**Background**

Car body plants move welded sections between cells on carts and fixed conveyors, and both get in the way when a line is rearranged. They need a driverless carrier with a lift, a fixture on top and a pallet that can be left at a station. The same carrier must also take heavier tooling made by others.

**Goals**

- Carry 1,000 kg on the lift's mounting face, with the load's centre up to 150 mm off the lift's axis and 600 mm above that face. Carry 300 kg on the fixture and pallet supplied.
- Raise the load 200 mm within 6 s, and hold it if power fails.
- Travel forward at 50 m/min, finding its way without floor tracks or beacons.
- Work an 8-hour shift on one charge.
- Drive between station stands, and leave or collect the pallet there, even if it stands 15 mm out of place.
- Turn round within a 2.4 m circle with a car's rear floor aboard.

**Constraints**

- The stands carry the pallet's corners, with its underside 1,060 mm above the floor. The passage between them is 1,130 mm wide.
- The rear floor measures about 1,410 x 1,470 mm. It has four 32 mm gauge holes: two 1,020 mm apart, and two 330 mm apart, 522 mm nearer the car's front and 165 mm lower.
- Overall length and width, pallet included: 1.6 m each at most. Empty mass: 550 kg at most, for the plant's hoist.
- Indoor, level concrete, with steps or dips of 6 mm under any one wheel.
- People walk in the same aisles. ISO 3691-4 applies.
- About 100 a year. The maker is a sheet-metal and welding shop with a small machine shop. It has no press tools or moulds, and a whole welded frame doesn't fit its milling machine.

# The design

**What the load asks of the wheels and the lift**

I start with mass. I allow 300 kg for the vehicle, 45 for the lift and 60 for fixture and pallet, so 405 kg empty and 1,405 kg full, or 13.8 kN on the floor. The worst offset gives the lift 9.81 kN x 0.15 m = 1,470 N m of tilt. With about 90 kg of moving parts, the lift pushes 10.7 kN.

The turning circle settles where the driven wheels go. With an axle 500 mm behind the lift's axis, the rear floor's far corner swings at 1.26 m, a 2.5 m circle. I put two driven wheels level with the lift's axis, 800 mm apart, and steer by their difference in speed. The furthest corner then swings at 1.06 m.

**Grip without springs**

Each drive has a 1 kW, 3.18 N m servo motor on a 30:1 right-angle gearbox. At 90% efficiency that is 85 N m, or 850 N at a 200 mm wheel. To pass 1,700 N at a friction of 0.45, the two wheels need 3.8 kN on them. Springs set for that would carry nearly all of the empty vehicle's 4.0 kN and leave its castors almost unloaded.

So each drive wheel shares a rocker with a rear castor. The rocker's pin is 280 mm behind the wheel and 230 mm ahead of the castor, so grip grows with the load. At full load each drive wheel bears 13.8 x 470/750 x 230/510 / 2 = 1.95 kN, up to a tenth more or less as the castors trail. With the load 150 mm off, the heavier wheel bears up to about 3.2 kN, against the gearbox's 5. The lighter one keeps about 0.9 kN, so I hold normal acceleration to 0.3 m/s².

The front castors sit on an axle that swings on one pin. The frame thus stands on three pins, and an uneven floor doesn't change the wheels' loads until a stop is met. The rockers allow 13 mm at a drive wheel and over 10 mm at a rear castor's swivel; the axle allows 8 mm at each front castor's. The castors are bought twin-wheel units rated at 600 kg. The most that any of them bears is about 4.1 kN.

**One screw, four columns**

A scissor lift would fit under the deck. Folded to 10 degrees, though, it needs 10.7 / tan 10° = 61 kN from its actuator. A ball screw under the load needs 10.7 kN. I use a 32 x 10 mm screw, driven by the same motor type through a 12.5:1 hollow-shaft gearbox. At 80% efficiency that gives 20 kN and 40 mm/s, so 200 mm takes 5 s. The load runs back with at most 1.4 N m at the motor, and its brake holds 4. No belt lies between them.

The screw must not guide the load. Four hardened hollow columns, 40 mm across, do that, through bronze bushes 117 mm long in a 50 mm aluminium carriage. Each bush takes a quarter of the tilt, 368 N m. Over two thirds of its length that is 4.7 kN at each end. The column's section modulus is 4,775 mm³, so the standing load bends it at no more than 77 N/mm². An aluminium tube, 220 mm across, carries the load up through the deck and touches only a wiper there.

Column and screw seats have to agree closely, and I can't mill the welded frame. The lift is therefore a module. Its 20 mm steel bed and 15 mm aluminium top plate are each bored in one set-up and joined by four screwed walls. It bolts onto two ledges in the frame.

**A frame that jigs itself**

At a hundred a year, laser-cut plate suits the frame: no tooling, and tabs and slots that hold every plate for welding. A 6 mm base plate takes the tabs of two S355 beams and the S235 plates across them. At the lift each beam is 161 mm deep and bends with half of 10.7 kN x 280 x 470 / 750, or 0.94 kN m. That is 36 N/mm². With the load 150 mm to one side, the nearer beam sees about 60. The front pin's holes are reamed with a magnetic drill after welding.

The hood is 1.5 mm sheet under a 2 mm deck, rolled at the corners and welded. Ten screws in rubber nuts hold it, with holes large enough for a welded frame's errors. Four lifting eyes on the frame serve the hoist once fixture and hood are off.

**Reaching the station stands**

The stands are far above a low deck. Building the body up to them would raise the heavy tooling too. I put the height into the removable fixture instead: four 60 mm aluminium profile posts, 330 mm long, on a 10 mm base. A 600 x 300 x 20 mm spreader under the base shortens the overhang from lift to post from 287 to 97 mm along the vehicle.

The pallet's underside is 963 mm high when lowered and 1,163 when raised, which straddles 1,060. Two pins with 6 mm tips enter 66 mm funnels, so they catch a pallet 30 mm off. A 40 mm funnel would catch 17, which leaves 2 mm for the vehicle's own stopping error, and steering by walls commonly needs about 10. At 45° the wider funnel is 25 mm deep, so a boss between the rails thickens its 15 mm plate to 30; both are milled from one piece. Sliding a loaded pallet takes about 1 kN at a friction of 0.3, which bends a single pin with 150 N/mm². Lowered, the pins pass 54 mm under a pallet on the stands. The rear funnel is a slot, because the posts lean apart under load. The pallet is 40 mm slotted profile, sawn to length, with four spigoted supports for the gauge holes.

**Power, sight and leads**

A 48 V, 80 Ah battery slides in from the rear. A lidar looks out through a slot round the front and matches the walls to a map. A safety scanner below it watches the path; contact edges guard both ends. Only the edge guards the rear, so reversing is held to 0.1 m/s. Nothing guards the sides yet as the vehicle turns on the spot; scanners for them must be added before release. Two emergency stops and the lift's final limits drop the contactors.

Motor leads hang in a free loop at each rocker. Two fixture leads hang under the deck and pay out as the lift rises. The hood's wiring parts at one connector, except for the charging and antenna leads.

**Building and reaching it again**

The frame is welded and coated, then gets its front axle. Each rocker is built on the bench and goes in from below on four M10 screws, and comes out the same way. The lift is lowered in and bolted. Electrics, skirts and bumpers follow, then the hood, battery, fixture and pallet. Two hatches open onto the electrical plates. The battery comes out after its door, three plugs and two screws.

**Check against the brief**

- 1,000 kg on the lift: met on force, 20 kN against 10.7 plus, at the worst offset, about 8 x 4.7 kN x 0.15 = 5.6 of friction in the bushes; the structure is to be proof-loaded.
- 300 kg on the fixture: to be tested. On the stands, two supports load a pallet rail with 736 N each over a 1,350 mm span, and it sags about 10 mm. Under a light body part this hardly shows. Whether a 300 kg load may sag so is to be asked of the buyer; if not, the pallet needs stiffer or further rails.
- 200 mm within 6 s: met, 5 s plus a short ramp at each end. Holding without power: met, 4 N m against 1.4.
- 50 m/min: met, 63 at the motor's rated speed. Finding the way without tracks or beacons: to be tested in the plant.
- 8 hours: not met yet for nonstop travel at full load; a lighter duty is to be tested. The battery allows 480 W; I estimate 13.8 kN x 0.02 x 0.83 m/s / 0.75 = 305 W for nonstop travel at full load, and 100 W for controls. With the usual fifth of its charge kept back, the battery allows only 384 W against these 405, so it must grow unless the buyer confirms a lighter duty.
- Stands: met on height. The tightest side gap is 26 mm, at the left emergency stop, so steering through the passage is to be tested.
- Pallet 15 mm out: met on the funnels' reach. They catch 30 mm, against 15 for the pallet and about 10 for the vehicle's own stopping error, which leaves 5 in hand. That error is to be measured at the stands. The pallet also has to slide under load, which is to be tested.
- Rear floor's gauge holes: met, with a 30 mm spigot for each 32 mm hole, the pairs 1,020 and 330 mm wide, 522 mm apart and 165 mm different in height.
- Turning circle: met with the rear floor aboard, 2.12 m. With 1,000 kg, turning on the spot is to be tested: the drives give 2 x 850 N x 0.4 m = 680 N m, and I estimate that it takes 600. With the load 150 mm off, the lighter wheel passes only 0.9 kN x 0.45 = 405 N, which leaves about 500 N m. For such loads a wider arc or more grip has to be worked out.
- Length and width: met, 1,397 mm over the bumpers and 1,430 over the pallet.
- Mass: to be weighed. The parts as drawn add up to about 460 kg, more than the 405 I allowed, which adds about 4% to the full load on the floor.
- 6 mm floor steps: met on the travel of rockers and axle, 8 mm or more; climbing one at full load, on no more than rated torque, is to be tested on the move. From rest it is not met yet: the most heavily loaded castor needs about 4.1 kN x 0.47 = 1.9 kN, more than the drives' 1.7, and the tyres grip no better, so larger castor wheels, or more grip with a higher torque cap, must be settled first.
- ISO 3691-4: not met yet, with the unguarded sides named above, and the crushing gap and the loose pallet named below; the rest is to be assessed.

I accept some weak spots. With the full load raised and offset, the front castors lift at about 1.5 m/s² by my estimate. The drives could give 1.8 at their peak, so they are capped at rated torque. That gives 1,700 N / 1,405 kg = 1.2, so no wrong command lifts the castors, but it leaves less for climbing a step and for turning on the spot. Even a safety stop is ramped at 0.5. Each reversal of a rear castor twists its rocker, and the weld at the castor's pad needs a life test. The lowered fixture leaves only 38 mm above the deck under its spreader, so the station must keep hands away until a bellows round the base's rim closes the gap. With the lift's overtravel it has to fold to 48 mm and reach 268; its folds, and a hold on the deck that still frees the hood, have to be worked out. Heavier tooling needs its own. A person leaning on an empty pallet's outer rail can tip it. Catches on the fixture must hold it down until the stands carry it; how they let go there has to be worked out.

The model that follows has no side scanners, bellows or catches yet. All three must come before any release.

design.py (build123d, millimetres) builds the pieces and their assembly, and ends with product, the parts list, where each made piece names the folder of its shop programs. Its other words: bodies: what moves as one, the first standing still; joins: how the copies of a body hold; joints: a tree, each at 0 in the pose drawn; stops: copies that meet at the end of a range; couples: gears, screws, belts and cables; rolls: how it runs on the floor; cables: drawn only; order: each copy with the way it comes from, and how far; show: about six seconds of the product at work; along: threaded on before the wire is fixed; carries: the load of its use; yearly: how many are made in a year; spec: the ratings, loads, sizes and flows of such a product; drives: what moves each axis; tools: tool points with their payload. Part 1 of 5:

FILE: design.py
"""Heavy-load AGV with a lifting four-post fixture. +x is the front, +y the left side."""

import math
from collections import defaultdict

from build123d import *


# ---------------------------------------------------------------- sizes

# Screws
PITCH = {3: 0.5, 4: 0.7, 5: 0.8, 6: 1, 8: 1.25, 10: 1.5}
CLEARANCE = {3: 3.4, 4: 4.5, 5: 5.5, 6: 6.6, 8: 9, 10: 11}
TAP_DRILL = {3: 2.5, 4: 3.3, 5: 4.2, 6: 5, 8: 6.8, 10: 8.5}
CAP_HEAD = {3: (5.5, 2.5), 4: (7, 3), 5: (8.5, 4), 6: (10, 5), 8: (13, 6), 10: (16, 8)}  # ISO 4762: head, key
BUTTON_HEAD = {4: (7.6, 2.5), 5: (9.5, 3), 8: (14, 5)}  # ISO 7380: head, key
SUNK_KEY = {4: 2.5, 6: 4, 8: 5}  # ISO 10642
SUNK_HEAD = 2.24  # ISO 10642: head over thread diameter
RIVET_NUT = {4: (6, 9, 1, 10, 4.5), 5: (7, 10, 1, 12, 5.5), 6: (9, 9.9, 0.6, 13.9, 6.5)}  # hole, head, its height, body, thread; a wide head under thin sheet
NUT_HOLE, NUT_PROUD = ({thread: sizes[k] for thread, sizes in RIVET_NUT.items()} for k in (0, 2))
WELL_HOLE, WELL_HEAD, WELL_L, WELL_THREAD = 9.6, 14, 14, 5.5  # rubber well nut M5
COVER_HOLE, HOOD_HOLE = 6, 7  # for M5 through skirts and hood, with play for the welded frame
LEAD_IN, TIGHT, RUBBER_TIGHT = 0.5, 0.05, 0.4  # at the mouth of a seat; interference of a press fit in metal, and of rubber

# Body
LENGTH, WIDTH, CORNER = 1300, 1000, 100
GROUND, SILL_Z, DECK_Z = 30, 197, 520
SKIN, DECK_T = 1.5, 2
HOOD_GAP = 2.5  # all round the frame
SKIRT_IN = HOOD_GAP - NUT_PROUD[5]  # the skirts bear on the heads of rivet nuts
HOOD_LOW, HOOD_FOOT, HOOD_ROUND, SLANT = 45, 362, 25, 20  # the hood's side flap and the lean of its edges
SLOT_X, SLOT_TOP = 500, 228  # the lidar's slot round the front
SILL_X = 485  # the slot's back wall
HOOD_SCREWS = [(470, 206), (341, 54)]  # x each way, z
REAR_SCREW_Y = 354
SEAM_X, SEAM_Y = -535, -370  # in the left side and in the front, welded and ground flush
PANEL_W, PANEL_TOP, PANEL_GAP = 504, 398, 1  # battery door
PANEL_T, PANEL_SCREWS = 4, (PANEL_W - 18, 150)  # heads sunk flush
PANEL_Z = (SILL_Z + PANEL_GAP + PANEL_TOP) / 2
HATCH, HATCH_Z, HATCH_SCREWS_U, HATCH_SCREW_V = (600, 216), 378, (-270, 0, 270), 100  # in the front and the left side
HATCH_STUDS_U, PULL, PULL_V = (-135, 135), (80, 24, 14), 55  # a hatch hangs on two screw heads until it is pulled off
LEDGE_W, LEDGE_T, LEDGE_SHIFT = 32, 4, 8  # strips behind the door's and the hatches' edges; their middle lies so far outside the screws
BRACE, BRACE_WALL, BRACE_L = 20, 2, 740  # behind the hood's free edge over the scanner
FOAM_T, FOAM_W, FOAM_SQUEEZE = 6, 30, 0.3  # under the deck
FOAM_GAP = (1 - FOAM_SQUEEZE) * FOAM_T
LIGHT_W, LIGHT_H, LIGHT_Z = 520, 25, 487.5
LENS_LAP, LENS_T = 4, 3
LIGHT_BOARD, LIGHT_HOLES, LIGHT_PITCH = (170, 56), [(-78, -23), (78, 23)], 174
LIGHT_RAIL = (530, 10)
LAMP_Z, LAMP_H, LAMP_RUN, LAMP_LAP, LAMP_ROWS = 404, 39, 5, 14, 3
HANDLE_X, HANDLE_Z, HANDLE_PLATE, HANDLE_HOLES = 478, 452, (98, 68, 4), (74, 42)  # the hood is lifted by four pulls
PADDLE, PADDLE_DROP = (52, 28), 6
STOP_X, STOP_Y, STOP_Z, STOP_HOLE = -365, -335, 400, 22.3  # emergency stops in the left side and in the front
STOP_COLLAR, STOP_HEAD, STOP_RISE, STOP_TRAVEL, STOP_NECK, STOP_DEEP = (29.5, 11), (40, 19), 39, 5, 13, 47  # IEC 60947-5-5, 22 mm
PLUG_X, PLUG_Z, PLUG, PLUG_OUT, PLUG_WINDOW = -377, 249, (55, 80, 25), 12, (62, 30)  # two-pole 175 A plug
PLUG_HOLES = [(-14, 52), (14, 52)]  # from the plug's mouth
ISOLATOR_X, RELEASE_X, KEYS_Z, ISOLATOR_HOLES, ISOLATOR_SHAFT = -400, -480, 262, (48, 48), 12
KEY_PLATE, KEY_BARREL, KEY_WAY = (160, 108), 19, 24  # their plate, their barrels, and the hood's holes for their keys
TOUCH_X, TOUCH, TOUCH_WINDOW, TOUCH_HOLES = 555, (145, 204, 6), (118, 176), (132, 190)  # 7 inch panel
BUTTONS = [(TOUCH_X, y) for y in (-300, -235, -170, 170, 235)]  # the first is the safety reset
BLANK = (371, -455)  # under the fixture's edge, so a blanking plug and nothing to press
BUTTON_HOLE, GROMMET_HOLE, GROMMET_BORE, LEAD_X = 22.2, 25, 19, 220  # an M12 plug passes the grommet
SKIRT_LOW, SKIRT_TOP, SKIRT_FOOT = 31, 162, 393
SKIRT_SCREWS = [(535, 46), (535, 120)]
BUMPER_Z, BUMPER_H, CARRIER_D, BUMPER_D, BUMPER_SWEEP, BUMPER_TAIL = 46, 30, 16, 50, 20, 50
BUMPER_SCREWS_Y, BUMPER_LEAD_Y, LEAD_HOLE = (-360, -120, 120, 360), 65, 8

# Welded frame
WALL_T, PLATE_T, WALL_LAP = 3, 6, 23
INNER = SKIN + HOOD_GAP + WALL_T
INNER_X, INNER_Y = LENGTH / 2 - INNER, WIDTH / 2 - INNER
FLOOR_Z = GROUND + PLATE_T
TAB, TAB_DEEP, LUG, SLOT_PLAY = 30, 5, 20, 0.4  # every plate stands in slots or lies in notches for welding
BEAM_Y, RIB_X, CROSS_TOP = 212, 337, 160  # inner faces
BEAM_TABS, CROSS_TABS, RIB_TABS = (-570, -280, 310, 570), (-100, 100), (265, 425)
BEAM_HOLES, BEAM_HOLE_Z = [(-575, 70), (-455, 80), (-275, 70), (575, 70)], 105
CROSS_HOLE = (150, 130, 36)  # y, z, diameter
EYE_Y, EYE_Z, EYE_D, EYE_HOLE = 390, 227, 64, 30  # a lifting eye on each rib
BEARER_X, BEARER, BEARER_Y = (-618, -232, 520), (36, 456, 10), 180
BRIDGE_X, BRIDGE_TOP, CLIP_Y, CLIP_Z = 296, 272, 120, 255  # carries the right wheel's leads past the lift
CLIP_D, CLIP_AXIS, CLIP_SCREW, CLIP_LEGS = 15, 9.8, 14.5, 1.8
TUBE, UPRIGHT_X, UPRIGHT_Y, UPRIGHT_HOLES_Z = 40, 370, 280, (325, 455)
UPRIGHT_WALL, RAIL_WALL, TUBE_ROUND = 3, 2, 2
RAIL_FROM, RAIL_TO = -600, 450
RAIL_Z = DECK_Z - DECK_T - FOAM_GAP - TUBE
DUCT, DUCT_WALL, DUCT_SLOT, DUCT_SCREWS_X = (880, 38, 40), 1.5, (10, 20), (-400, 0, 400)  # slot: width, pitch

# Twin-wheel castors
CASTOR_X, CASTOR_Y, CASTOR_D, TRAIL = 470, 350, 125, 50
REAR_CASTOR_X = -510
CASTOR_H, CASTOR_W, CASTOR_TRACK, CASTOR_PLATE, CASTOR_HOLES = 165, 30, 34, (110, 135, 6), (80, 105)
PAD_T, CASTOR_WELL = 10, 240
PAD_TOP = CASTOR_H + PAD_T

# Drive wheels and swing arms. Each arm is a rocker with a drive wheel at its front and a castor at its rear.
# The frame stands on three points, the two rockers' pins and the front axle's, so an uneven floor doesn't change any wheel's load.
WHEEL_D, WHEEL_W, TRACK, TREAD = 200, 60, 800, 15
AXLE_Z = WHEEL_D / 2
ARM_Y, ARM_T, PIVOT_X = 345, 15, -280
ARM_MID = ARM_Y + ARM_T / 2
ARM_HEAD, ARM_BACK, ARM_NECK, ARM_TAIL, ARM_TAB = 67, 45, 57, 135, 60  # radius round the axle; upper edge above it at the pivot, the rib and the castor
ARM_BROW, ARM_CHIN, ARM_FILLET = 60, 20, 10  # the neck's upper edge ahead of the castor's pad, its lower edge under it, and its inside corner
NOSE_L, NOSE_ROOT, NOSE_TIP = 50, 110, 50  # the pad's forked nose along the neck
GEAR_PILOT, GEAR_PCD, GEAR_FACE, HUB_PCD, HUB_PILOT, WEB = 90, 108, 35, 50, 32, 14
GEAR_OFFSET, GEAR_INPUT, WHEEL_RATIO = 75, 75, 30  # the motor's axis behind the arm, its flange from the axle
PIN_D, BUSH_D, BUSH_L, BUSH_FLANGE = 25, 28, 20, 1.5
HUB_SEAT, HUB_D, HUB_L, HUB_SEAT_L = 40, 48, 66, 28
HUB_FIT, PIN_FIT = HUB_SEAT - 0.4, PIN_D - 0.04  # loose for welding, running
CHEEK_T, CHEEK_Y, CHEEK_R, PIN_FLANGE, PIN_SCREW = 10, (320, 400), 32, (56, 5), 20
FORK_Y = (sum(CHEEK_Y) + CHEEK_T) / 2
FORK_AHEAD, FORK_BEHIND, FORK_RISE, FORK_W, FORK_T, FORK_HOLES = 60, 40, 48, 162, 12, (30, 136)  # the plate over the pivot
FORK_Z = AXLE_Z + FORK_RISE
FORK_PAD_W, FORK_PAD_EAR = FORK_W + 4, 8
PIVOT_PLATE_X = 2 * PIVOT_X + RIB_X + PLATE_T / 2  # as far ahead of the pins as the rear ribs are behind them
PIVOT_PLATE_TOP, PIVOT_PLATE_WAIST, HALVING_Z = 235, 180, 120
ARCH_W, ARCH_TOP = 32, FORK_Z + 2 * FORK_T  # in the rear rib, over the arm's neck

# Pendulum axle with both front castors, on the same hub, bushes and pin as the rockers
PENDULUM_Z, PENDULUM_DEPTH, PENDULUM_TOP = 120, 110, 260  # its pin; its depth there; its upper edge over the castors
PENDULUM_BELLY, PENDULUM_STOP, PENDULUM_NOTCH = 15, 20, 25  # its lower edge at the beams and the floor of their notches, both below the pin; the notches' width
AXLE_PLATES_X = [CASTOR_X + (ARM_T - CHEEK_T) / 2 + ARM_Y - y for y in CHEEK_Y]
AXLE_PLATE_WINDOW = (128, 70, 120, 44)  # y, z, width, height
ARM_RISE, ARM_DROP, PENDULUM_SWING = (  # in degrees, until an arm meets its fork plate or fork pad, or the axle a beam
    math.degrees(math.atan2(high, far) - math.asin(edge / math.hypot(far, high)))
    for far, high, edge in ((FORK_AHEAD, FORK_RISE, ARM_BACK), (RIB_X + PLATE_T + PIVOT_X, FORK_RISE + FORK_T, ARM_NECK), (BEAM_Y + PLATE_T, PENDULUM_STOP, PENDULUM_BELLY))
)

# 1 kW servo motor with the usual 80 mm flange
MOTOR, MOTOR_PILOT, MOTOR_PCD, MOTOR_SHAFT, MOTOR_SHAFT_L = 80, 70, 90, 19, 35
STATOR_L, BRAKE_L, ENCODER_L = 125, 38, 25
INPUT_BEARING = (42, -30, -18)  # in each gearbox: diameter, from and to below the motor's flange
MOTOR_NM, MOTOR_RPM = 3.18, 3000

# Lift: a module that is built on the bench and bolted onto two ledges of the frame
RAM_D, RAM_PCD, RAM_HOLE = 220, 200, 230
RAM_BORE, RAM_FOOT, STROKE = 180, 22, 200  # the foot is relieved, and stays below the wiper
OVERTRAVEL, BUFFER, BUFFER_TIGHT = 10, (56, 6), 1  # past each end of the stroke, up to a rubber ring that grips each column
DOWEL_D, DOWEL_L, DOWEL_SINK, DOWEL_TIGHT = 8, 20, 12, 7.97  # two at each end of the ram
DOWEL_SLIP, DOWEL_PLAY = 8.03, 3  # one goes into a hole, the other into a slot that is so much longer
BED_Z, BED, BED_T, BED_HOLES = 130, (330, 380), 20, (190, 346)
SHELF_L, SHELF_Y, SHELF_T, GUSSET_X, GUSSET_FOOT = 280, 156, 10, 125, 40  # the ledges under the bed
COLUMN, COLUMN_D, COLUMN_BORE, COLUMN_TOP = 110, 40, 28, 13  # hollow shafting, which reaches so far into the tower plate
COLUMN_SEAT, COLUMN_CHAMFER = COLUMN_D + 0.03, 1
COLLAR_D, COLLAR_L, COLLAR_FLANGE, COLLAR_PCD, COLLAR_LIP = 52, 40, (82, 14), 66, (32, 3)  # each column's foot, under the bed
GUIDE_D, GUIDE_L, GUIDE_FLANGE, GUIDE_PCD, GUIDE_PLAY = 52, 107, (80, 10), 66, 0.07  # long flanged bronze bush, bore 40 E7 before it is pressed in
CARRIAGE, CARRIAGE_ROUND, CARRIAGE_T, TOWER_T = 296, 20, 50, 15
TOWER_WALL, TOWER_SCREWS, TOWER_MARGIN, TOWER_TAP = 3, (-140, -70, 0, 70, 140), 8.5, 16  # four walls brace the tower plate to the bed
BED_TOP = BED_Z + BED_T
RAM_Z = BED_TOP + BUFFER[1] + OVERTRAVEL + GUIDE_L
CARRIAGE_Z = RAM_Z - CARRIAGE_T
TOWER_Z = RAM_Z + GUIDE_FLANGE[1] + STROKE + OVERTRAVEL + BUFFER[1]
COLUMN_Z = BED_Z - COLLAR_L
COLUMN_L = TOWER_Z + COLUMN_TOP - COLUMN_Z
TOWER_HOLE, WIPER, WIPER_SEAT, GASKET = 228, (234, 10), 12, (236, 276, 6)  # only the wiper touches the ram
SCREW_D, SCREW_LEAD, SCREW_L, SHOULDER_Z, JOURNAL, JOURNAL_L = 32, 10, 340, 190, 25, 58
DRIVE_D, DRIVE_L, KEY = 20, 42, (6, 32)  # the screw's end in the gearbox, and its DIN 6885 key
NUT_D, NUT_L, NUT_FLANGE, NUT_PCD, NUT_ANGLES = 50, 78, (80, 12), 65, (0, 45, 135, 180, 225, 315)  # DIN 69051 nut
TAPER_D, TAPER_T, TAPER_CUP, TAPER_SPAN = 52, 16.25, 13, 49  # two 30205 back to back
HOUSING_D, HOUSING_FLANGE, HOUSING_PCD = 80, (120, 12), 100
SHIELD_T = 0.3  # a steel sealing ring keeps the grease in each bearing
HOUSING_Z = SHOULDER_Z - SHIELD_T - TAPER_SPAN
LIFT_RATIO, LIFT_FLANGE, LIFT_HOLES, LIFT_OFFSET, LIFT_INPUT = 12.5, (124, 12), 100, 48, 100  # hollow-shaft gearbox; the motor's axis under the bed, its flange from the screw
SWITCH_Y, SWITCH_PITCH, SWITCH_THREAD, SWITCH_SLOT = 50, 34, 12, 10  # in the tower's front wall; each can be set so far along the stroke
SWITCH_IN, SWITCH_OUT, SWITCH_GAP, SWITCH_NUT = 6, 43, 2, (17, 4)  # its face inside the wall, its lead outside
FLAG, FLAG_HOLES = (36, 56, 15), [(-6, -14), (-6, 14)]  # what the switches see, under the carriage
FINAL_LIMIT = 7  # from the flag's edge at each end of the stroke to a final limit's axis

# Electrics
SHEET_T, BRACKET_T, BOARD_T, STANDOFF_L = 2, 3, 1.6, 10
BATTERY, BATTERY_X, FOOT_T = (350, 410, 185), -425, 4
TRAY_FROM, TRAY_TO, TRAY_W, TRAY_H, TRAY_LIP, TRAY_STOP = -642, -212, 460, 22, 18, (-550, 218)
PEG_D, PEG_HEAD, PEG_H, PEG_PLAY = 16, 30, 12, 0.5
SCANNER, SCANNER_Z, SCANNER_WINDOW, SCANNER_HOLES = (80, 80, 95), 66, (46, 86), [(y, z) for y in (-30, 30) for z in (10, 36)]  # the safety scanner's beam is level, 132 high
SCANNER_PLUG, SCANNER_OPENING, SCANNER_OPENING_Z = (24, 16, 12), (92, 374), (62, 108, 170)  # the opening in the front: for its body and for its beam; their lower edges, and the top
LIDAR, LIDAR_D, LIDAR_WINDOW, LIDAR_HOLES, LIDAR_PLUG = (50, 50, 70), 48, (35, 59), [(-18, 15), (18, 15)], (14, 12, 12)  # for navigation only
LIDAR_Z = (SILL_Z + SKIN + SLOT_TOP - sum(LIDAR_WINDOW)) / 2  # its whole window is in the slot, 2.75 clear of sill and hood
BRACKET_X, BRACKET_W, BRACKET_HOLES, BRACKET_LEAD_Z = 575, 410, [(610, -120), (610, 120)], 62
ANTENNA, ANTENNA_HOLE = (575, 455), 11  # on the deck's front left corner, outside the metal
CONTROL_PLATE, CONTROL_Z, POWER_PLATE, POWER_Z, POWER_SHIFT = (600, 254), 345, (880, 170), 386, 50
DIN_AT, DIN_L, DIN_HOLES = (-120, 55), 290, [(-135, 0), (135, 0)]  # EN 60715 rail, 35 x 7.5
IO_AT, IO_BOARD, IO_HOLES = (155, -72), (160, 90), (148, 78)
IO_SOCKETS = {
    **{name: (-58 + 16 * k, -36) for k, name in enumerate(("status", "lamp 3", "lamp 4", "sounder", "fan", "lamp 2", "lamp 1", "supply"))},
    **{name: (-28 + 18 * k, 36) for k, name in enumerate(("lift low", "lift high", "rear lead", "front lead", "computer"))},
    "buttons": (-54, 36),
}
LIGHT_SOCKETS = {"in": (62, 12), "out": (-62, -12)}
FAN_AT, FAN, FAN_HOLES = (-200, -75), 80, [(-35.75, -35.75), (35.75, 35.75)]
# Units on the two plates: size, screw holes, places on the plate
CONTROL_UNITS = {
    "Navigation computer": ((180, 110, 55), [(u, v) for u in (-98, 98) for v in (-40, 40)], [(155, 60)]),
    "Gyro": ((40, 40, 24), [(-27, 0), (27, 0)], [(-115, -40)]),
    "Sounder": ((44, 44, 30), [(-29, 0), (29, 0)], [(-115, -95)]),
    "Hood connector": ((94, 44, 50), [(-55, 0), (55, 0)], [(-5, -62)]),
}
POWER_UNITS = {
    "Servo drive": ((120, 110, 45), [(u, v) for u in (-45, 45) for v in (-63, 63)], [(-275, 0), (-135, 0), (5, 0)]),
    "Contactor": ((54, 70, 66), [(0, -43), (0, 43)], [(110, 0), (180, 0)]),
    **{name: ((18, 70, 30), [(0, -43), (0, 43)], [(219 + 20 * k, 0)]) for k, name in enumerate(("Precharge fuse", "Chopper fuse", "Control fuse"))},
    "Main fuse": ((40, 90, 36), [(0, -53), (0, 53)], [(290, 0)]),
    "Precharge resistor": ((30, 70, 20), [(0, -43), (0, 43)], [(340, 0)]),
    "Brake chopper": ((96, 110, 40), [(u, v) for u in (-35, 35) for v in (-63, 63)], [(435, 0)]),
}
# Units on the rail: size, place along it
RAIL_UNITS = {"DC converter": ((60, 124, 112), 92), "Safety controller": ((90, 100, 112), 12), "Ethernet switch": ((46, 110, 90), -61), "Radio client": ((36, 110, 90), -107)}

# Fixture
BASE, BASE_Z = (880, 930, 10), 578
SPREADER = (600, 300, 20)  # between ram and base; with 300 kg the posts sink 2 mm and each pin leans out 2.3 mm
SPREADER_SCREWS = [(150, 120), (215, 120), (280, 120), (280, 45)]  # in each quarter
RAM_TOP = BASE_Z - SPREADER[2]
POST, POST_H, POST_X, POST_Y = 60, 330, 397, 328
BAR, CORE, POST_CORES = (60, 800, 15), 6.8, [(-15, -15), (15, 15)]
POST_Z = BASE_Z + BASE[2] + BAR[2]
HEAD_TOP = POST_Z + POST_H + BAR[2]
STRIP, STRIP_Y, STRIP_SCREWS_Y = (50, 540, 15), 60, (-150, 70, 290)
SENSOR, SENSOR_Y, SENSOR_SCREWS_Y = (60, 66, 14), -248, (-266, -230)
REST_BLOCK, REST_BLOCK_Y, REST_BLOCK_HOLES = (60, 46), -307, [(-18, -297), (18, -297)]
LOCATOR_D, LOCATOR_HOLE, LOCATOR_FUNNEL, LOCATOR_L, REST_Y = 16, 17, 66, 73, 190  # a pin finds its funnel from 30 mm off
FUNNEL_BOSS = (60, 30)  # between the pallet's rails: its width, and its top above the plate's underside
LOCATOR_FIT = LOCATOR_D + TIGHT  # pressed
LOCATOR_SLOT = 12  # the rear pin's hole is so much longer
BOX_AT, BOX, BOX_HOLES = (300, 10), (126, 50, 26), [(-55, 0), (55, 0)]
LEAD_HOLES, SPLIT_HOLE = [(-345, -45), (345, -45)], 18  # an M12 plug passes once the split bush is out

# Pallet
PALLET_L, PALLET_W, PROFILE, CAP_T, PALLET_PLATE_T = 980, 1430, 40, 4, 15
SLOT, LIP = 8.2, 4.5  # slot 8 of a 40 mm profile
PALLET_Z = HEAD_TOP + STRIP[2] + PALLET_PLATE_T
END_RAIL_X, SIDE_RAIL_Y = (PALLET_L - PROFILE) / 2, (PALLET_W - PROFILE) / 2
INNER_RAIL_X, KEY_HOLE_X, KEY_HOLE_D = (250, -272), 320, 7  # a further rail there clears the funnels' bosses
CORNER_PLATE, CORNER_HOLES = 150, [(55, -50), (55, 5), (5, 55), (-50, 55)]
REST_PLATE, REST_TAPER, REST_HOLES_Y = (260, 215), 31, (-130, 130)  # length and mean width
TIE_T, TIE_HOLES = 5, [(0, 0), (0, -50), (60, 0)]  # an angle under each end of an inner rail
SUPPORT_PLATE, SUPPORT_HOLES = (60, 100, 15), [(0, -35), (0, 35)]
TALL_SUPPORT, SHORT_SUPPORT, SUPPORT_PAD = (26, 217, 510), (26, 52, 165), (60, 15)  # diameter, height, y each way
SUPPORT_TAP, PAD_CHAMFER = 17, 1
SPIGOT_D, SPIGOT_TIP, SPIGOT_H = 30, 22, 15  # on each pad, in a gauge hole of the load
SUPPORT_Z = PALLET_Z + PROFILE + SUPPORT_PLATE[2]

SIDES = (1, -1)
QUARTERS = [(1, 1), (-1, 1), (-1, -1), (1, -1)]
LOW = (Align.CENTER, Align.CENTER, Align.MIN)
UP, DOWN, FRONT, BACK, LEFT, RIGHT = (0, 0, 1), (0, 0, -1), (1, 0, 0), (-1, 0, 0), (0, 1, 0), (0, -1, 0)


# ---------------------------------------------------------------- features that many pieces share


def grid(along, across):
    return [(sx * along / 2, sy * across / 2) for sx, sy in QUARTERS]


def polar(diameter, angles):
    return [(diameter / 2 * math.cos(math.radians(a)), diameter / 2 * math.sin(math.radians(a))) for a in angles]


def circle(diameter, count, start=0):
    return polar(diameter, [start + 360 * k / count for k in range(count)])


def moved(points, x, y):
    return [(u + x, v + y) for u, v in points]


def at(origin, z=UP, x=FRONT):
    return Plane(origin, x_dir=x, z_dir=z).location


def holes(points, diameter):
    """Round holes in the open sketch."""
    with Locations(*points):
        Circle(diameter / 2, mode=Mode.SUBTRACT)


def windows(points, width, height, radius):
    """Openings with round corners in the open sketch."""
    with Locations(*points):
        RectangleRounded(width, height, radius, mode=Mode.SUBTRACT)


def slots(points, width, height):
    """Slots or notches for tabs of that size, in the open sketch."""
    with Locations(*points):
        Rectangle(width + SLOT_PLAY, height + SLOT_PLAY, mode=Mode.SUBTRACT)


def notches(places, width, floor):
    """Notches from the top edge down to floor, for plates or lugs of that width."""
    with Locations(*[(u, floor) for u in places]):
        Rectangle(width + SLOT_PLAY, SILL_Z, align=(Align.CENTER, Align.MIN), mode=Mode.SUBTRACT)


def tabs(places):
    """Tabs into the base plate, in the open sketch of an upright plate."""
    with Locations(*[(u, FLOOR_Z) for u in places]):
        Rectangle(TAB, 2 * TAB_DEEP)


def disc(diameter, z0, z1, mode=Mode.ADD, points=((0, 0),)):
    with Locations(*[(x, y, z0) for x, y in points]):
        Cylinder(diameter / 2, z1 - z0, align=LOW, mode=mode)


def block(length, width, z0, z1, mode=Mode.ADD, points=((0, 0),)):
    with Locations(*[(x, y, z0) for x, y in points]):
        Box(length, width, z1 - z0, align=LOW, mode=mode)


def countersinks(points, z, thread, way=UP):
    with Locations(*[at((x, y, z), way) for x, y in points]):
        CounterSinkHole(CLEARANCE[thread] / 2, SUNK_HEAD * thread / 2, counter_sink_angle=90)


def blind_threads(points, z, thread, depth, way=UP):
    """Tapped holes, drilled four pitches deeper."""
    with Locations(*[at((x, y, z), way) for x, y in points]):
        Hole(thread / 2, depth)
        Hole(TAP_DRILL[thread] / 2, depth + 4 * PITCH[thread])


def section(*points):
    """Half the section of a round piece, as diameter and height."""
    with BuildSketch(Plane.XZ) as half:
        with BuildLine():
            Polyline(*[(d / 2, z) for d, z in points], close=True)
        make_face()
    return half.sketch


def seats(points, diameter, top, depth=None):
    """Bored seats with a lead-in, through the plate or so deep."""
    disc(diameter, top - (depth or top), top, Mode.SUBTRACT, points)
    with Locations(*[(x, y, top - LEAD_IN) for x, y in points]):
        Cone(diameter / 2, diameter / 2 + LEAD_IN, LEAD_IN, align=LOW, mode=Mode.SUBTRACT)


def band(inset, thickness, z):
    """A strip round the body's plan, inset from its outside."""
    with BuildSketch(Plane.XY.offset(z)) as plan:
        RectangleRounded(LENGTH - 2 * inset, WIDTH - 2 * inset, CORNER - inset)
        windows([(0, 0)], LENGTH - 2 * (inset + thickness), WIDTH - 2 * (inset + thickness), CORNER - inset - thickness)
    return plan.sketch


def both_ways(points):
    return [(s * x, z) for x, z in points for s in SIDES]


def slanted(foot, low, high):
    return foot + (high - low) * math.tan(math.radians(SLANT))


# ---------------------------------------------------------------- hood, skirts and bumpers


def hatch_opening():
    with BuildSketch() as opening:
        with Locations((0, HATCH_Z)):
            RectangleRounded(HATCH[0] + 2 * PANEL_GAP, HATCH[1] + 2 * PANEL_GAP, 5 + PANEL_GAP)
    return opening.sketch


def hood_skin(keep):
    """The hood's wall, less or only what lies between its two seams: at the front's right end, and at the left side's rear end."""
    knee, end = slanted(HOOD_FOOT, HOOD_LOW, SILL_Z), LENGTH / 2 + 10
    with BuildPart() as hood:
        extrude(band(0, SKIN, HOOD_LOW), amount=DECK_Z - DECK_T - HOOD_LOW)
        with BuildSketch(Plane.XZ) as view:
            Polygon((-end, SILL_Z), (-knee, SILL_Z), (-HOOD_FOOT, HOOD_LOW), (HOOD_FOOT, HOOD_LOW), (knee, SILL_Z), (SLOT_X, SILL_Z), (SLOT_X, SLOT_TOP), (end, SLOT_TOP), (end, DECK_Z), (-end, DECK_Z), align=None)
            fillet([v for v in view.vertices() if abs(v.X) < knee + 1], HOOD_ROUND)
            holes(both_ways(HOOD_SCREWS), HOOD_HOLE)
            for x in (-HANDLE_X, HANDLE_X):
                windows([(x, HANDLE_Z - PADDLE_DROP)], PADDLE[0] + 2, PADDLE[1] + 2, 2)
                holes(moved(grid(*HANDLE_HOLES), x, HANDLE_Z), CLEARANCE[4])
        extrude(amount=WIDTH, both=True, mode=Mode.INTERSECT)
        with BuildSketch(Plane.XZ):  # right side: charging plug
            with Locations((PLUG_X, PLUG_Z + 1)):
                RectangleRounded(*PLUG_WINDOW, 2)
        extrude(amount=WIDTH, mode=Mode.SUBTRACT)
        with BuildSketch(Plane.XZ):  # left side: hatch, emergency stop, and the keys of isolator and brake release
            add(hatch_opening())
            with Locations((STOP_X, STOP_Z)):
                Circle(STOP_HOLE / 2)
            with Locations((ISOLATOR_X, KEYS_Z), (RELEASE_X, KEYS_Z)):
                Circle(KEY_WAY / 2)
        extrude(amount=-WIDTH, mode=Mode.SUBTRACT)
        with BuildSketch(Plane.YZ):  # front: hatch and emergency stop
            add(hatch_opening())
            with Locations((STOP_Y, STOP_Z)):
                Circle(STOP_HOLE / 2)
        extrude(amount=LENGTH, mode=Mode.SUBTRACT)
        with BuildSketch(Plane.YZ):  # rear: battery opening, status window, screws
            with Locations((0, SILL_Z)):
                Rectangle(PANEL_W + 2 * PANEL_GAP, 2 * (PANEL_TOP + PANEL_GAP - SILL_Z))
            with Locations((0, LIGHT_Z)):
                Rectangle(LIGHT_W, LIGHT_H)
            with Locations(*[(s * REAR_SCREW_Y, HOOD_SCREWS[0][1]) for s in SIDES]):
                Circle(HOOD_HOLE / 2)
        extrude(amount=-LENGTH, mode=Mode.SUBTRACT)
        with Locations(*[(x, y, LAMP_Z) for x, y in grid(LENGTH, WIDTH)]):
            Box(2 * (CORNER + LAMP_RUN), 2 * (CORNER + LAMP_RUN), LAMP_H, mode=Mode.SUBTRACT)
        with BuildSketch():
            Polygon((SEAM_X, 0), (0, 0), (0, SEAM_Y), (LENGTH, SEAM_Y), (LENGTH, WIDTH), (SEAM_X, WIDTH), align=None)
        extrude(amount=DECK_Z, mode=keep)
    return hood.part


def make_hood_wrap():
    return hood_skin(Mode.SUBTRACT)


def make_hood_side():
    return hood_skin(Mode.INTERSECT)


def make_deck():
    with BuildPart() as deck:
        with BuildSketch():
            RectangleRounded(LENGTH, WIDTH, CORNER)
            holes([(0, 0)], RAM_HOLE)
            holes([(-LEAD_X, 0), (LEAD_X, 0)], GROMMET_HOLE)
            holes([*BUTTONS, BLANK], BUTTON_HOLE)
            holes([ANTENNA], ANTENNA_HOLE)
            windows([(TOUCH_X, 0)], *TOUCH_WINDOW, 3)
            holes(moved(grid(*TOUCH_HOLES), TOUCH_X, 0), CLEARANCE[3])
        extrude(amount=DECK_T)
    return deck.part


HATCH_HOLES = [(u, s * HATCH_SCREW_V) for u in HATCH_SCREWS_U for s in SIDES]
HATCH_STUDS = [(u, HATCH_SCREW_V) for u in HATCH_STUDS_U]


def make_hatch():
    with BuildPart() as hatch:
        with BuildSketch():
            RectangleRounded(*HATCH, 5)
            holes(HATCH_HOLES, CLEARANCE[4])
            holes(HATCH_STUDS, CAP_HEAD[4][0] + 0.5)
            windows([(0, PULL_V)], *PULL[:2], 4)
        extrude(amount=SKIN)
    return hatch.part


def make_hatch_pull():
    length, width, depth = PULL
    with BuildPart() as pull:
        with BuildSketch():
            RectangleRounded(length + 8, width + 8, 6)
        extrude(amount=SKIN)
        with BuildSketch():
            RectangleRounded(length + TIGHT, width + TIGHT, 4)
        extrude(amount=-depth)
        with BuildSketch(Plane.XY.offset(SKIN)):
            RectangleRounded(length - 2 * SKIN, width - 2 * SKIN, 3)
        extrude(amount=-depth, mode=Mode.SUBTRACT)
        block(length - 2 * SKIN, 5, 0, SKIN, points=[(0, width / 2 - SKIN - 2)])  # lip for the fingertips
    return pull.part


def ledge(length, screws):
    """A strip behind an opening's edge, tapped for what closes it."""
    with BuildPart() as strip:
        with BuildSketch():
            with Locations((0, LEDGE_SHIFT)):
                RectangleRounded(length, LEDGE_W, 3)
            holes([(u, 0) for u in screws], 4)
        extrude(amount=LEDGE_T)
    return strip.part


def make_hatch_ledge():
    return ledge(HATCH[0] + 20, HATCH_SCREWS_U + HATCH_STUDS_U)


def make_door_ledge():
    return ledge(PANEL_SCREWS[1] + 40, [s * PANEL_SCREWS[1] / 2 for s in SIDES])


def make_battery_door():
    with BuildPart() as door:
        with BuildSketch():
            RectangleRounded(PANEL_W, 2 * (PANEL_TOP - PANEL_Z), 2)
        extrude(amount=PANEL_T)
        countersinks(grid(*PANEL_SCREWS), PANEL_T, 4)
    return door.part


def make_hood_brace():
    with BuildPart() as brace:
        add(square_tube(BRACE_L, BRACE_WALL, BRACE))
    return brace.part


def make_deck_foam():
    with BuildPart() as foam:
        block(RAIL_TO - RAIL_FROM, FOAM_W, 0, FOAM_T)
    return foam.part


def make_skirt():
    end = LENGTH / 2 + 10
    with BuildPart() as skirt:
        extrude(band(SKIRT_IN, SKIN, SKIRT_LOW), amount=SKIRT_TOP - SKIRT_LOW)
        with BuildSketch(Plane.XZ):
            Polygon((SKIRT_FOOT, SKIRT_LOW), (end, SKIRT_LOW), (end, SKIRT_TOP), (slanted(SKIRT_FOOT, SKIRT_LOW, SKIRT_TOP), SKIRT_TOP), align=None)
            holes(SKIRT_SCREWS, COVER_HOLE)
        extrude(amount=WIDTH, both=True, mode=Mode.INTERSECT)
        with BuildSketch(Plane.YZ):
            with Locations(*[(y, BUMPER_Z) for y in BUMPER_SCREWS_Y]):
                Circle(COVER_HOLE / 2)
            with Locations((BUMPER_LEAD_Y, BUMPER_Z)):
                Circle(LEAD_HOLE / 2)
        extrude(amount=LENGTH, mode=Mode.SUBTRACT)
    return skirt.part


def scanner_opening():
    """Through the front wall and its skirt: the safety scanner looks out over the bumper, 81 degrees to each side."""
    *lows, top = SCANNER_OPENING_Z
    with BuildSketch(Plane.YZ) as opening:
        for width, low in zip(SCANNER_OPENING, lows):
            with Locations((0, (low + top) / 2)):
                RectangleRounded(width, top - low, 5)
    return opening.sketch


def make_front_skirt():
    with BuildPart() as skirt:
        add(make_skirt())
        extrude(scanner_opening(), amount=LENGTH, mode=Mode.SUBTRACT)
    return skirt.part


def corner_band(inset, run, height, thickness=SKIN):
    """A strip round one corner, about the corner's own centre."""
    with BuildPart() as strip:
        with BuildSketch():
            with Locations((-CORNER, -CORNER)):
                RectangleRounded(4 * CORNER - 2 * inset, 4 * CORNER - 2 * inset, CORNER - inset)
                RectangleRounded(4 * CORNER - 2 * (inset + thickness), 4 * CORNER - 2 * (inset + thickness), CORNER - inset - thickness, mode=Mode.SUBTRACT)
            with Locations((CORNER, CORNER)):
                Rectangle(2 * (CORNER + run), 2 * (CORNER + run), mode=Mode.INTERSECT)
        extrude(amount=height / 2, both=True)
    return strip.part


def make_lamp_back():
    with BuildPart() as back:
        add(corner_band(SKIN, LAMP_RUN + LAMP_LAP, LAMP_H + 2 * LAMP_LAP))
        with Locations(at((-LAMP_RUN - LAMP_LAP, CORNER, 0), LEFT)):  # notch for the lead
            Box(2 * (LAMP_LAP + LAMP_RUN - 0.5), 8, 10, mode=Mode.SUBTRACT)
    return back.part


def make_lamp_strip():
    with BuildPart() as lamp:
        add(corner_band(0, LAMP_RUN - 0.5, LAMP_H - 1))
        with Locations(*[(0, 0, (k - LAMP_ROWS / 2) * LAMP_H / LAMP_ROWS) for k in range(1, LAMP_ROWS)]):
            add(corner_band(-1, LAMP_RUN, 2, 2), mode=Mode.SUBTRACT)
    return lamp.part


def make_status_lens():
    with BuildPart() as lens:
        with BuildSketch():
            RectangleRounded(LIGHT_W + 4 * LENS_LAP, LIGHT_H + 2 * LENS_LAP, 2)
        extrude(amount=LENS_T)
    return lens.part


def make_status_board():
    with BuildPart() as board:
        with BuildSketch():
            Rectangle(*LIGHT_BOARD)
            holes(LIGHT_HOLES, 3.2)
        extrude(amount=BOARD_T)
    return board.part


def make_light_rail():
    with BuildPart() as rail:
        block(*LIGHT_RAIL, 0, STANDOFF_L)
        disc(3, 0, STANDOFF_L, Mode.SUBTRACT, [(k * LIGHT_PITCH + LIGHT_HOLES[1][0], 0) for k in (-1, 0, 1)])
    return rail.part


def make_handle_plate():
    with BuildPart() as plate:
        with BuildSketch():
            RectangleRounded(*HANDLE_PLATE[:2], 3)
            windows([(0, -PADDLE_DROP)], *PADDLE, 2)
        extrude(amount=HANDLE_PLATE[2])
        countersinks(grid(*HANDLE_HOLES), HANDLE_PLATE[2], 4)
    return plate.part


def angle_section(leg, upright, thickness):
    """Bent sheet in the XZ plane: a leg along +x, an upright along +z, the outer corner at the origin."""
    with BuildSketch(Plane.XZ) as bent:
        Polygon((0, 0), (leg, 0), (leg, thickness), (thickness, thickness), (thickness, upright), (0, upright), align=None)
        fillet(bent.vertices().sort_by_distance((0, 0, 0))[0], 2 * thickness)
        fillet(bent.vertices().sort_by_distance((thickness, thickness, 0))[0], thickness)
    return bent.sketch


def make_plug_bracket():
    with BuildPart() as bracket:
        extrude(angle_section(PLUG[1] - PLUG_OUT - 10, 28, BRACKET_T), amount=PLUG[0] / 2, both=True)
        disc(CLEARANCE[6], 0, BRACKET_T, Mode.SUBTRACT, [(v - PLUG_OUT - SKIN, u) for u, v in PLUG_HOLES])
    return bracket.part


TRAY_STOPS = [(TRAY_STOP[0], s * TRAY_STOP[1]) for s in SIDES]


def make_battery_tray():  # drawn past its balance, the battery hangs by its toes under the lips and meets two stop nuts; held level, it passes them
    with BuildPart() as tray:
        with BuildSketch(Plane.YZ.offset(TRAY_FROM)):
            with Locations((0, TRAY_H / 2)):
                RectangleRounded(TRAY_W, TRAY_H, 2 * SHEET_T)
            windows([(0, TRAY_H / 2)], TRAY_W - 2 * SHEET_T, TRAY_H - 2 * SHEET_T, SHEET_T)
            with Locations((0, TRAY_H)):
                Rectangle(TRAY_W - 2 * TRAY_LIP, TRAY_H, mode=Mode.SUBTRACT)
        extrude(amount=TRAY_TO - TRAY_FROM)
        disc(CLEARANCE[8], 0, SHEET_T, Mode.SUBTRACT, [(x, s * BEARER_Y) for x in BEARER_X[:2] for s in SIDES])
        disc(CLEARANCE[4], TRAY_H - SHEET_T, TRAY_H, Mode.SUBTRACT, TRAY_STOPS)
    return tray.part


PEG_PROFILE = [(PEG_D, 0), (PEG_D, FOOT_T + PEG_PLAY), (PEG_D + 6, FOOT_T + PEG_PLAY), (PEG_HEAD, FOOT_T + 2.5), (PEG_HEAD, PEG_H)]


def make_battery_peg():  # the battery's forked toes slide under its head
    with BuildPart() as peg:
        revolve(section((CLEARANCE[8], 0), *PEG_PROFILE, (CLEARANCE[8], PEG_H)), Axis.Z)
    return peg.part


LIDAR_X = BRACKET_X + BRACKET_T + LIDAR[0] / 2


def make_scanner_sill():
    with BuildPart() as sill:
        extrude(angle_section(LENGTH / 2 - SILL_X, SLOT_TOP + 12 - SILL_Z, SKIN), amount=WIDTH / 2, both=True)
        with BuildSketch():
            with Locations((-SILL_X, 0)):
                RectangleRounded(2 * INNER_X - 1, 2 * INNER_Y - 1, CORNER - INNER - 0.5)
            holes([(LIDAR_X - SILL_X, 0)], LIDAR_D + 6)
            holes([(BEARER_X[2] - SILL_X, s * BEARER_Y) for s in SIDES], CLEARANCE[8])
        extrude(amount=SLOT_TOP, mode=Mode.INTERSECT)
    return sill.part


def bumper_path():
    """The bumper's back: straight across the end, then swept back round each corner."""
    sweep_, half, corner = math.radians(BUMPER_SWEEP), WIDTH / 2 - CORNER, CORNER - SKIRT_IN
    knee = (corner * (math.cos(sweep_) - 1), half + corner * math.sin(sweep_))
    tip = (knee[0] - BUMPER_TAIL * math.sin(sweep_), knee[1] + BUMPER_TAIL * math.cos(sweep_))
    with BuildLine() as path:
        Line((tip[0], -tip[1]), (knee[0], -knee[1]))
        RadiusArc((knee[0], -knee[1]), (0, -half), -corner)
        Line((0, -half), (0, half))
        RadiusArc((0, half), knee, -corner)
        Line(knee, tip)
    return path.wire(), Plane((tip[0], -tip[1], 0), x_dir=(math.cos(sweep_), -math.sin(sweep_), 0), z_dir=(-math.sin(sweep_), -math.cos(sweep_), 0))


def mirrored(half):
    return half + [(u, -v) for u, v in half[::-1]]


CARRIER_SECTION = mirrored([(0, -BUMPER_H / 2), (CARRIER_D, -BUMPER_H / 2), (CARRIER_D, -9), (CARRIER_D - 2.5, -9), (CARRIER_D - 2.5, -12.5), (3, -12.5)])


def make_bumper_carrier():
    path, start = bumper_path()
    with BuildPart() as carrier:
        with BuildSketch(start):
            Polygon(*CARRIER_SECTION, align=None)
        sweep(path=path)
        with BuildSketch(Plane.YZ):
            with Locations(*[(y, 0) for y in BUMPER_SCREWS_Y]):
                Circle(COVER_HOLE / 2)
            with Locations((BUMPER_LEAD_Y, 0)):
                Circle(LEAD_HOLE / 2)
        extrude(amount=CARRIER_D, mode=Mode.SUBTRACT)
    return carrier.part


def make_contact_edge():
    path, start = bumper_path()
    nose = BUMPER_D - BUMPER_H / 2
    with BuildPart() as edge:
        with BuildSketch(start):
            Polygon(*mirrored([(8, -8.8), (CARRIER_D - 2.6, -11.5), (CARRIER_D - 2.6, -8.8), (CARRIER_D, -8.8), (CARRIER_D, -12), (CARRIER_D + 8, -12), (nose, -BUMPER_H / 2)]), align=None)
            with Locations((nose, 0)):
                Circle(BUMPER_H / 2)
        sweep(path=path)
    return edge.part


# ---------------------------------------------------------------- welded frame


def chassis_wall(rear):
    """Half the wall round the frame, built at the front. Its rim shows between hood and skirts."""
    top, step, end = SILL_Z + WALL_LAP, SLOT_X - 15, LENGTH / 2 + 10
    with BuildPart() as wall:
        extrude(band(INNER - WALL_T, WALL_T, GROUND), amount=top - GROUND)
        with BuildSketch(Plane.XZ):
            Polygon((0, GROUND), (end, GROUND), (end, SILL_Z), (step, SILL_Z), (step, top), (0, top), align=None)
            windows([(0, 118)], WHEEL_D + 70, 110, 15)  # way to the wheel
            holes(HOOD_SCREWS, WELL_HOLE)
            holes(SKIRT_SCREWS, NUT_HOLE[5])
        extrude(amount=WIDTH, both=True, mode=Mode.INTERSECT)
        if rear:
            with BuildSketch(Plane.YZ.offset(INNER_X)):  # lugs for the hood
                with Locations(*[(s * REAR_SCREW_Y, SILL_Z) for s in SIDES]):
                    RectangleRounded(30, 2 * WALL_LAP, 5)
                holes([(s * REAR_SCREW_Y, HOOD_SCREWS[0][1]) for s in SIDES], WELL_HOLE)
            extrude(amount=WALL_T)
        with BuildSketch(Plane.YZ):  # behind the skirt
            with Locations(*[(y, BUMPER_Z) for y in BUMPER_SCREWS_Y]):
                Circle(NUT_HOLE[5] / 2)
            with Locations((BUMPER_LEAD_Y, BUMPER_Z)):
                Circle(LEAD_HOLE / 2)
            if rear:
                with Locations((0, 110)):
                    RectangleRounded(2 * BEAM_Y - 50, 80, 15)
            with Locations(*[(s * (BEAM_Y + 95), 110) for s in SIDES]):
                RectangleRounded(130, 80, 15)
        extrude(amount=LENGTH, mode=Mode.SUBTRACT)
        if not rear:
            extrude(scanner_opening(), amount=LENGTH, mode=Mode.SUBTRACT)
    return wall.part


def make_front_wall():
    return chassis_wall(False)


def make_rear_wall():
    return chassis_wall(True)


CASTORS = [(CASTOR_X if sx > 0 else REAR_CASTOR_X, sy * CASTOR_Y) for sx, sy in QUARTERS]
BEAM_MID, RIB_MID = BEAM_Y + PLATE_T / 2, RIB_X + PLATE_T / 2


def make_base_plate():
    with BuildPart() as plate:
        with BuildSketch():
            RectangleRounded(2 * INNER_X, 2 * INNER_Y, CORNER - INNER)
            holes(CASTORS, CASTOR_WELL)
            for side in SIDES:  # a whole rocker goes in from below: wheel with gearbox, motor, fork, arm
                windows([(0, side * 335)], 220, 220, 15)
                windows([(170, side * 272)], 220, 94, 15)
                windows([(PIVOT_X + 75, side * FORK_Y)], 242, FORK_W + 28, 15)
                windows([(-RIB_X - 20, side * ARM_MID)], 100, ARCH_W + 4, 5)
                windows([(215, side * 405)], 150, 110, 15)
            windows([(50, 0)], 500, 280, 20)  # under the lift's drive
            windows([(0, 0)], BED_HOLES[0] + 30, BED_HOLES[1] + 30, 15)  # way to the bed's screws
            windows([(-490, 0)], 250, 370, 30)
            windows([(-277, 0)], 80, 370, 30)
            windows([(378, 0), (sum(AXLE_PLATES_X) / 2, 0), (538, 0)], 44, 370, 20)
            slots([(x, s * BEAM_MID) for x in BEAM_TABS for s in SIDES], TAB, PLATE_T)
            slots([(x, y) for x in (RIB_MID, -RIB_MID, PIVOT_PLATE_X) for y in CROSS_TABS], PLATE_T, TAB)
            slots([(x, y) for x in AXLE_PLATES_X for y in CROSS_TABS], CHEEK_T, TAB)
            slots([point for y in RIB_TABS for point in grid(2 * RIB_MID, 2 * y)], PLATE_T, TAB)
            slots(grid(2 * GUSSET_X, 2 * BEAM_Y - GUSSET_FOOT), SHELF_T, TAB)
            holes(BRACKET_HOLES, 6)
        extrude(amount=PLATE_T)
    return plate.part

def make_main_beam():
    with BuildPart() as beam:
        with BuildSketch():
            with Locations((0, (FLOOR_Z + SILL_Z) / 2)):
                Rectangle(2 * INNER_X, SILL_Z - FLOOR_Z)
            tabs(BEAM_TABS)
            notches(BEARER_X, BEARER[0], SILL_Z - BEARER[2])
            notches([BRIDGE_X + PLATE_T / 2], PLATE_T, SILL_Z - BEARER[2])
            notches([-UPRIGHT_X, UPRIGHT_X], LUG, CASTOR_H)
            notches([PIVOT_PLATE_X], PLATE_T, HALVING_Z)
            windows([(CASTOR_X, SILL_Z)], PENDULUM_NOTCH, 2 * (SILL_Z - PENDULUM_Z + PENDULUM_STOP), 4)  # its floor stops the front axle
            for x, diameter in BEAM_HOLES:
                holes([(x, BEAM_HOLE_Z)], diameter)
        extrude(amount=PLATE_T)
    return beam.part


def make_cross_plate():
    y, z, diameter = CROSS_HOLE
    with BuildPart() as plate:
        with BuildSketch():
            with Locations((0, (FLOOR_Z + CROSS_TOP) / 2)):
                Rectangle(2 * BEAM_Y, CROSS_TOP - FLOOR_Z)
            tabs(CROSS_TABS)
            holes([(-y, z), (y, z)], diameter)
        extrude(amount=PLATE_T)
    return plate.part


def make_axle_plate():  # two of them carry the front axle's pin; the front bay's leads pass through a window
    y, z, width, height = AXLE_PLATE_WINDOW
    with BuildPart() as plate:
        with BuildSketch():
            with Locations((0, (FLOOR_Z + CROSS_TOP) / 2)):
                Rectangle(2 * BEAM_Y, CROSS_TOP - FLOOR_Z)
            tabs(CROSS_TABS)
            windows([(-y, z), (y, z)], width, height, 20)
            holes([(0, PENDULUM_Z)], PIN_D)
            holes([(PIN_SCREW, PENDULUM_Z)], 6)
        extrude(amount=CHEEK_T)
    return plate.part


def make_pivot_plate():  # runs from wall to wall, halved into both beams, with an arch over each rocker's fork
    waist = TRAY_W / 2 + 14
    half = [(INNER_Y, FLOOR_Z), (INNER_Y, SILL_Z), (INNER_Y - 40, PIVOT_PLATE_TOP), (waist + 16, PIVOT_PLATE_TOP), (waist, PIVOT_PLATE_WAIST)]
    with BuildPart() as plate:
        with BuildSketch():
            Polygon(*half, *[(-y, z) for y, z in half[::-1]], align=None)
            tabs(CROSS_TABS)
            with Locations(*[(s * BEAM_MID, 0) for s in SIDES]):
                Rectangle(PLATE_T + SLOT_PLAY, 2 * HALVING_Z, mode=Mode.SUBTRACT)
            with Locations(*[(s * FORK_Y, 0) for s in SIDES]):
                Rectangle(FORK_PAD_W + SLOT_PLAY, 2 * ARCH_TOP, mode=Mode.SUBTRACT)
            windows([(y, (FLOOR_Z + PIVOT_PLATE_WAIST) / 2) for y in CROSS_TABS], 140, 70, 25)
        extrude(amount=PLATE_T)
    return plate.part


CHEEK_SLOTS = [(0, y + CHEEK_T / 2 - FORK_Y) for y in CHEEK_Y]


def make_fork_pad():  # its tongue lies in the pivot plate's arch, and its lug in the rear rib's, where it stops the rocker's rear from rising further
    reach = RIB_X + PIVOT_X
    with BuildPart() as pad:
        with BuildSketch():
            Rectangle(2 * reach, FORK_PAD_W + 2 * FORK_PAD_EAR)
            with Locations((reach, 0)):
                Rectangle(2 * PLATE_T, FORK_PAD_W)
            with Locations((-reach, ARM_MID - FORK_Y)):
                Rectangle(2 * PLATE_T, ARCH_W - SLOT_PLAY)
            slots(CHEEK_SLOTS, TAB, CHEEK_T)
            holes(grid(*FORK_HOLES), 10)
        extrude(amount=FORK_T)
    return pad.part


def make_bed_gusset():
    top = BED_Z - SHELF_T
    with BuildPart() as gusset:
        with BuildSketch():
            Polygon((BEAM_Y, FLOOR_Z), (BEAM_Y, top), (SHELF_Y, top), (SHELF_Y, top - 15), (BEAM_Y - GUSSET_FOOT, FLOOR_Z), align=None)
            tabs([BEAM_Y - GUSSET_FOOT / 2])
            with Locations(((SHELF_Y + BEAM_Y) / 2, top)):
                Rectangle(TAB, 2 * TAB_DEEP)
        extrude(amount=SHELF_T)
    return gusset.part


def make_bed_ledge():
    middle = (SHELF_Y + BEAM_Y) / 2
    with BuildPart() as ledge_:
        with BuildSketch():
            with Locations((0, middle)):
                Rectangle(SHELF_L, BEAM_Y - SHELF_Y)
            slots([(s * GUSSET_X, middle) for s in SIDES], SHELF_T, TAB)
            holes(grid(*BED_HOLES)[:2], CLEARANCE[10])
        extrude(amount=SHELF_T)
    return ledge_.part


def make_cable_bridge():
    foot = SILL_Z - BEARER[2]
    with BuildPart() as bridge:
        with BuildSketch() as view:
            with Locations((0, (foot + BRIDGE_TOP) / 2)):
                Rectangle(2 * (BEAM_Y + PLATE_T), BRIDGE_TOP - foot)
            fillet(view.vertices().group_by(Axis.Y)[-1], 15)
            windows([(0, SILL_Z)], 2 * BEAM_Y - 60, 60, 15)
            holes([(s * CLIP_Y, CLIP_Z - CLIP_SCREW) for s in SIDES], 5)
        extrude(amount=PLATE_T)
    return bridge.part


def rib_blank():
    """From a beam to the wall, with a lifting eye."""
    inside = BEAM_Y + PLATE_T
    with BuildSketch() as blank:
        with Locations(((inside + INNER_Y) / 2, (FLOOR_Z + SILL_Z) / 2)):
            Rectangle(INNER_Y - inside, SILL_Z - FLOOR_Z)
        with Locations((EYE_Y, SILL_Z)):
            SlotCenterToCenter(2 * (EYE_Z - SILL_Z), EYE_D, rotation=90)
        tabs(RIB_TABS)
        notches([UPRIGHT_Y], LUG, CASTOR_H)
        holes([(INNER_Y, FLOOR_Z)], 56)  # clears the weld and a screw of the hood
        holes([(inside + 50, 100), (INNER_Y - 53, 110)], 60)
    return blank.sketch


def make_rib():
    with BuildPart() as rib:
        with BuildSketch():
            add(rib_blank())
            holes([(EYE_Y, EYE_Z)], EYE_HOLE)
        extrude(amount=PLATE_T)
    return rib.part


def make_rear_rib():  # with an arch over the rocker
    with BuildPart() as rib:
        with BuildSketch():
            add(rib_blank())
            with Locations((ARM_MID, SILL_Z)):
                RectangleRounded(100, 90, 20)
            with Locations((ARM_MID, 0)):
                Rectangle(ARCH_W, 2 * ARCH_TOP, mode=Mode.SUBTRACT)
            holes([(EYE_Y, EYE_Z)], EYE_HOLE)
        extrude(amount=PLATE_T)
    return rib.part


def make_upright_foot():  # in the corner of a beam and a rib, with lugs into their notches, and a window that marks the upright's place
    x0, y0, rim = RIB_X + PLATE_T, BEAM_Y + PLATE_T, TUBE / 2 + 6
    with BuildPart() as foot:
        with BuildSketch():
            with Locations((x0, y0)):
                Rectangle(UPRIGHT_X + rim - x0, UPRIGHT_Y + rim - y0, align=Align.MIN)
            with Locations((UPRIGHT_X, y0)):
                Rectangle(LUG, 2 * PLATE_T)
            with Locations((x0, UPRIGHT_Y)):
                Rectangle(2 * PLATE_T, LUG)
            windows([(UPRIGHT_X, UPRIGHT_Y)], TUBE - 2 * UPRIGHT_WALL, TUBE - 2 * UPRIGHT_WALL, TUBE_ROUND)
        extrude(amount=PAD_T)
    return foot.part


def make_bearer():
    with BuildPart() as bearer:
        with BuildSketch():
            RectangleRounded(*BEARER[:2], 3)
            holes([(0, s * BEARER_Y) for s in SIDES], 8)
        extrude(amount=BEARER[2])
    return bearer.part


KEY_PLACES = [(-x, KEYS_Z) for x in (ISOLATOR_X, RELEASE_X)]  # seen from outside


def make_key_plate():  # inside the wall, so that the hood comes off without a heavy lead; its notch straddles a nut of the hood
    (length, height), middle = KEY_PLATE, -(ISOLATOR_X + RELEASE_X) / 2
    with BuildPart() as plate:
        with BuildSketch():
            with Locations((middle, KEYS_Z + 36 - height / 2)):
                RectangleRounded(length, height, 5)
            windows([(HOOD_SCREWS[0][0], HOOD_SCREWS[0][1] - 10)], 20, 40, 8)
            holes(KEY_PLACES, KEY_BARREL + 0.5)
            holes([point for u, v in KEY_PLACES for point in moved(grid(*ISOLATOR_HOLES), u, v)], CLEARANCE[4])
        extrude(amount=BRACKET_T)
    return plate.part


def square_tube(length, wall, size=TUBE):
    with BuildPart() as tube:
        with BuildSketch():
            RectangleRounded(size, size, wall + TUBE_ROUND)
            windows([(0, 0)], size - 2 * wall, size - 2 * wall, TUBE_ROUND)
        extrude(amount=length)
    return tube.part


def make_upright():
    with BuildPart() as upright:
        add(square_tube(RAIL_Z - PAD_TOP, UPRIGHT_WALL))
        with Locations(*[at((x * TUBE / 2, y * TUBE / 2, z - PAD_TOP), (x, y, 0), UP) for x, y in ((1, 0), (0, 1)) for z in UPRIGHT_HOLES_Z]):
            Hole(NUT_HOLE[6] / 2, 5)
    return upright.part


def make_deck_rail():
    with BuildPart() as rail:
        add(square_tube(RAIL_TO - RAIL_FROM, RAIL_WALL))
        with Locations(*[at((TUBE / 2, 0, x - RAIL_FROM), FRONT, UP) for x in DUCT_SCREWS_X]):
            Hole(NUT_HOLE[4] / 2, 4)
    return rail.part


def make_cross_rail():
    with BuildPart() as rail:
        add(square_tube(2 * UPRIGHT_Y - TUBE, RAIL_WALL))
        with Locations(at((TUBE / 2, 0, UPRIGHT_Y - TUBE / 2), FRONT, UP)):  # vent
            Hole(2.5, 4)
    return rail.part


# ---------------------------------------------------------------- castors


def make_castor_plate():
    with BuildPart() as plate:
        with BuildSketch(Plane.XY.offset(-CASTOR_PLATE[2])):
            RectangleRounded(*CASTOR_PLATE[:2], 10)
            holes(grid(*CASTOR_HOLES), CLEARANCE[10])
        extrude(amount=CASTOR_PLATE[2])
        disc(84, -13, -CASTOR_PLATE[2])  # upper race
        disc(20, -28, -13)  # king pin
        disc(32, -33, -27.2)
    return plate.part


def make_castor_fork():
    axle, inside = CASTOR_D / 2 - CASTOR_H, (CASTOR_TRACK + CASTOR_W) / 2 + 1.2
    with BuildPart() as fork:
        with BuildSketch(Plane.XZ):
            Polygon((-34, -21), (-34, -32), (TRAIL - 14, axle - 10), (TRAIL + 17, axle), (38, -21), align=None)
            with Locations((TRAIL, axle)):
                Circle(17.5)
        extrude(amount=inside + 5, both=True)
        block(CASTOR_D * 2, 2 * inside, -CASTOR_H, -27, Mode.SUBTRACT)
        disc(90, -22, -13.1)  # lower race
        disc(20.2, -30, -13, Mode.SUBTRACT)
        with BuildSketch(Plane.XZ):
            with Locations((TRAIL, axle)):
                Circle(10)
        extrude(amount=inside + 1, both=True)
        for side in SIDES:  # the axle's head and nut
            with BuildSketch(Plane((TRAIL, side * (inside + 5), axle), FRONT, (0, side, 0))):
                RegularPolygon(9, 6, major_radius=False)
            extrude(amount=5)
    return fork.part


def make_castor_wheel():
    rim, half, hub = CASTOR_D - 24, CASTOR_W / 2, CASTOR_W / 2 + 1
    with BuildPart() as wheel:
        revolve(section(*mirrored([(20.1, -hub), (46, -hub), (50, -5), (rim - 14, -5), (rim - 10, -half), (CASTOR_D - 5, -half), (CASTOR_D, 2.5 - half)])), Axis.Z)
    return wheel.part


# ---------------------------------------------------------------- drive units: z along the axle, outward from the arm's inner face

WHEEL_MID = TRACK / 2 - ARM_Y
GEAR_HOLES, HUB_HOLES, MOTOR_HOLES = circle(GEAR_PCD, 6, 30), circle(HUB_PCD, 6), circle(MOTOR_PCD, 4, 45)
ARM_PAD = (CASTOR_PLATE[0] + 10, CASTOR_PLATE[1] + 10)
